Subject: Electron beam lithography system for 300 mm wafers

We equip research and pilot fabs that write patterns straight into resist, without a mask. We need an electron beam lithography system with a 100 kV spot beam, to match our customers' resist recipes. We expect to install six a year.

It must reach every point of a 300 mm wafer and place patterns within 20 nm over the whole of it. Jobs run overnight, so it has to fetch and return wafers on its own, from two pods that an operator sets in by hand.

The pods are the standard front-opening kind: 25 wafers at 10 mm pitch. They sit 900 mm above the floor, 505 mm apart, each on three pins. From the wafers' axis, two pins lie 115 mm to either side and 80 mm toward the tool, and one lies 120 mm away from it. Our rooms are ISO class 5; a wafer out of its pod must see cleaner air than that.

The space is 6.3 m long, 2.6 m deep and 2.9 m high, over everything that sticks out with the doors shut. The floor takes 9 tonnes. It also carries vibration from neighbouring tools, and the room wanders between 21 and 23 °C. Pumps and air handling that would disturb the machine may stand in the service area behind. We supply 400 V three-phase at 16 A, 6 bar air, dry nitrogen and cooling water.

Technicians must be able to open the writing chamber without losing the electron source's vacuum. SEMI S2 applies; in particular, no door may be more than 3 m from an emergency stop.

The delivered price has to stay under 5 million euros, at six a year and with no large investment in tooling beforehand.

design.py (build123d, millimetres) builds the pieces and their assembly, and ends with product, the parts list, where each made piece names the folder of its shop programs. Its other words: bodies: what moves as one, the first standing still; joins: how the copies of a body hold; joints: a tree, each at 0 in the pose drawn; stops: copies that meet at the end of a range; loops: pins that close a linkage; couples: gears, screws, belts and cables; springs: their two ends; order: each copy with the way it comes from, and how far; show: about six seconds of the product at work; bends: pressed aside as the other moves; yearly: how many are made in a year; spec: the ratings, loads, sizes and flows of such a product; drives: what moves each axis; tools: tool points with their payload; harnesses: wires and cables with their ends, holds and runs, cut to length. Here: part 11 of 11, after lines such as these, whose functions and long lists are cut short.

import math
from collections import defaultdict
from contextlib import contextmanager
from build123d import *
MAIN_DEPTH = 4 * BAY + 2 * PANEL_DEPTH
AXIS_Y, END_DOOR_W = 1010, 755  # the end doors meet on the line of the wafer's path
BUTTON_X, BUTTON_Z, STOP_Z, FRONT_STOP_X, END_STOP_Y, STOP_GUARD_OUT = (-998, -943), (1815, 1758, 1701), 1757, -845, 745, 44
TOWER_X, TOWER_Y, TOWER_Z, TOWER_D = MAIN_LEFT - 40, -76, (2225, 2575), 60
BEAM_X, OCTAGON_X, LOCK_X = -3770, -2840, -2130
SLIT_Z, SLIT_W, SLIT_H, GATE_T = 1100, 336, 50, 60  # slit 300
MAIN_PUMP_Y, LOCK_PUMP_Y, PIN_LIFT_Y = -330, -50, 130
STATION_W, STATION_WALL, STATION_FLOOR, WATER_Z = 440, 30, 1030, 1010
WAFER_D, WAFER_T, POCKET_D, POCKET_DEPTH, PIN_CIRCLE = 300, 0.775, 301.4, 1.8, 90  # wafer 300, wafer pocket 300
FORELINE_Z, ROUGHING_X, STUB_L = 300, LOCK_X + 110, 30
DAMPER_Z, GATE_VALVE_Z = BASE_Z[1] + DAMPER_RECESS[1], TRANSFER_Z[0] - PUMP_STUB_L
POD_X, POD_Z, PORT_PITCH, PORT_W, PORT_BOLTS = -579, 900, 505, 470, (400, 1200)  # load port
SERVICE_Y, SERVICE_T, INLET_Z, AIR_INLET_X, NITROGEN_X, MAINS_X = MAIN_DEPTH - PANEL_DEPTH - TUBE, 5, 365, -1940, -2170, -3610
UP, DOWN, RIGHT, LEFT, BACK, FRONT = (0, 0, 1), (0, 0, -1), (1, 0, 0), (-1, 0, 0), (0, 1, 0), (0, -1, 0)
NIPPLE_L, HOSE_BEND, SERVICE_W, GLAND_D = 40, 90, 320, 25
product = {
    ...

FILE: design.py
    "spec": {
        "size": [STOP_GUARD_OUT - TOWER_X + TOWER_D / 2, MAIN_DEPTH - TOWER_Y + 48, TOWER_Z[1]],
        "grams": 8_000_000,
        "wafer": WAFER_D,
        "volts": 400,
        "watts": 5000,
        "vacuum": ["Writing chamber-1", "Octagon-1", "Side chamber-1", "Side chamber-2", "Load lock-1", "Gun chamber-1"],
        "mbar": 1e-6,
        "range_c": [21, 23],
        "mates": [
            ["Dock plate-2", "load port", [POD_X, AXIS_Y + PORT_PITCH / 2, POD_Z], UP],
            ["Port door-2", "port door"],
            ["Holder-2", "wafer pocket 300"],
            ["Slit valve-1", "slit 300", [LOCK_X + STATION_W / 2 + GATE_T, AXIS_Y, SLIT_Z], RIGHT],
            ["Pump port-2", "CF40 flange"],
            ["Gun chamber-1", "CF160 flange"],
            ["Pump stub-1", "ISO-F160 flange", [LOCK_X, AXIS_Y + LOCK_PUMP_Y, GATE_VALVE_Z], DOWN],
            ["KF40 nipple-1", "KF40 flange", [BEAM_X, SERVICE_Y + NIPPLE_L, FORELINE_Z], BACK],
            ["KF25 nipple-1", "KF25 flange", [LOCK_X, SERVICE_Y + NIPPLE_L, FORELINE_Z], BACK],
            ["KF25 nipple-2", "KF25 flange", [ROUGHING_X, SERVICE_Y + NIPPLE_L, FORELINE_Z], BACK],
        ],
    },
}
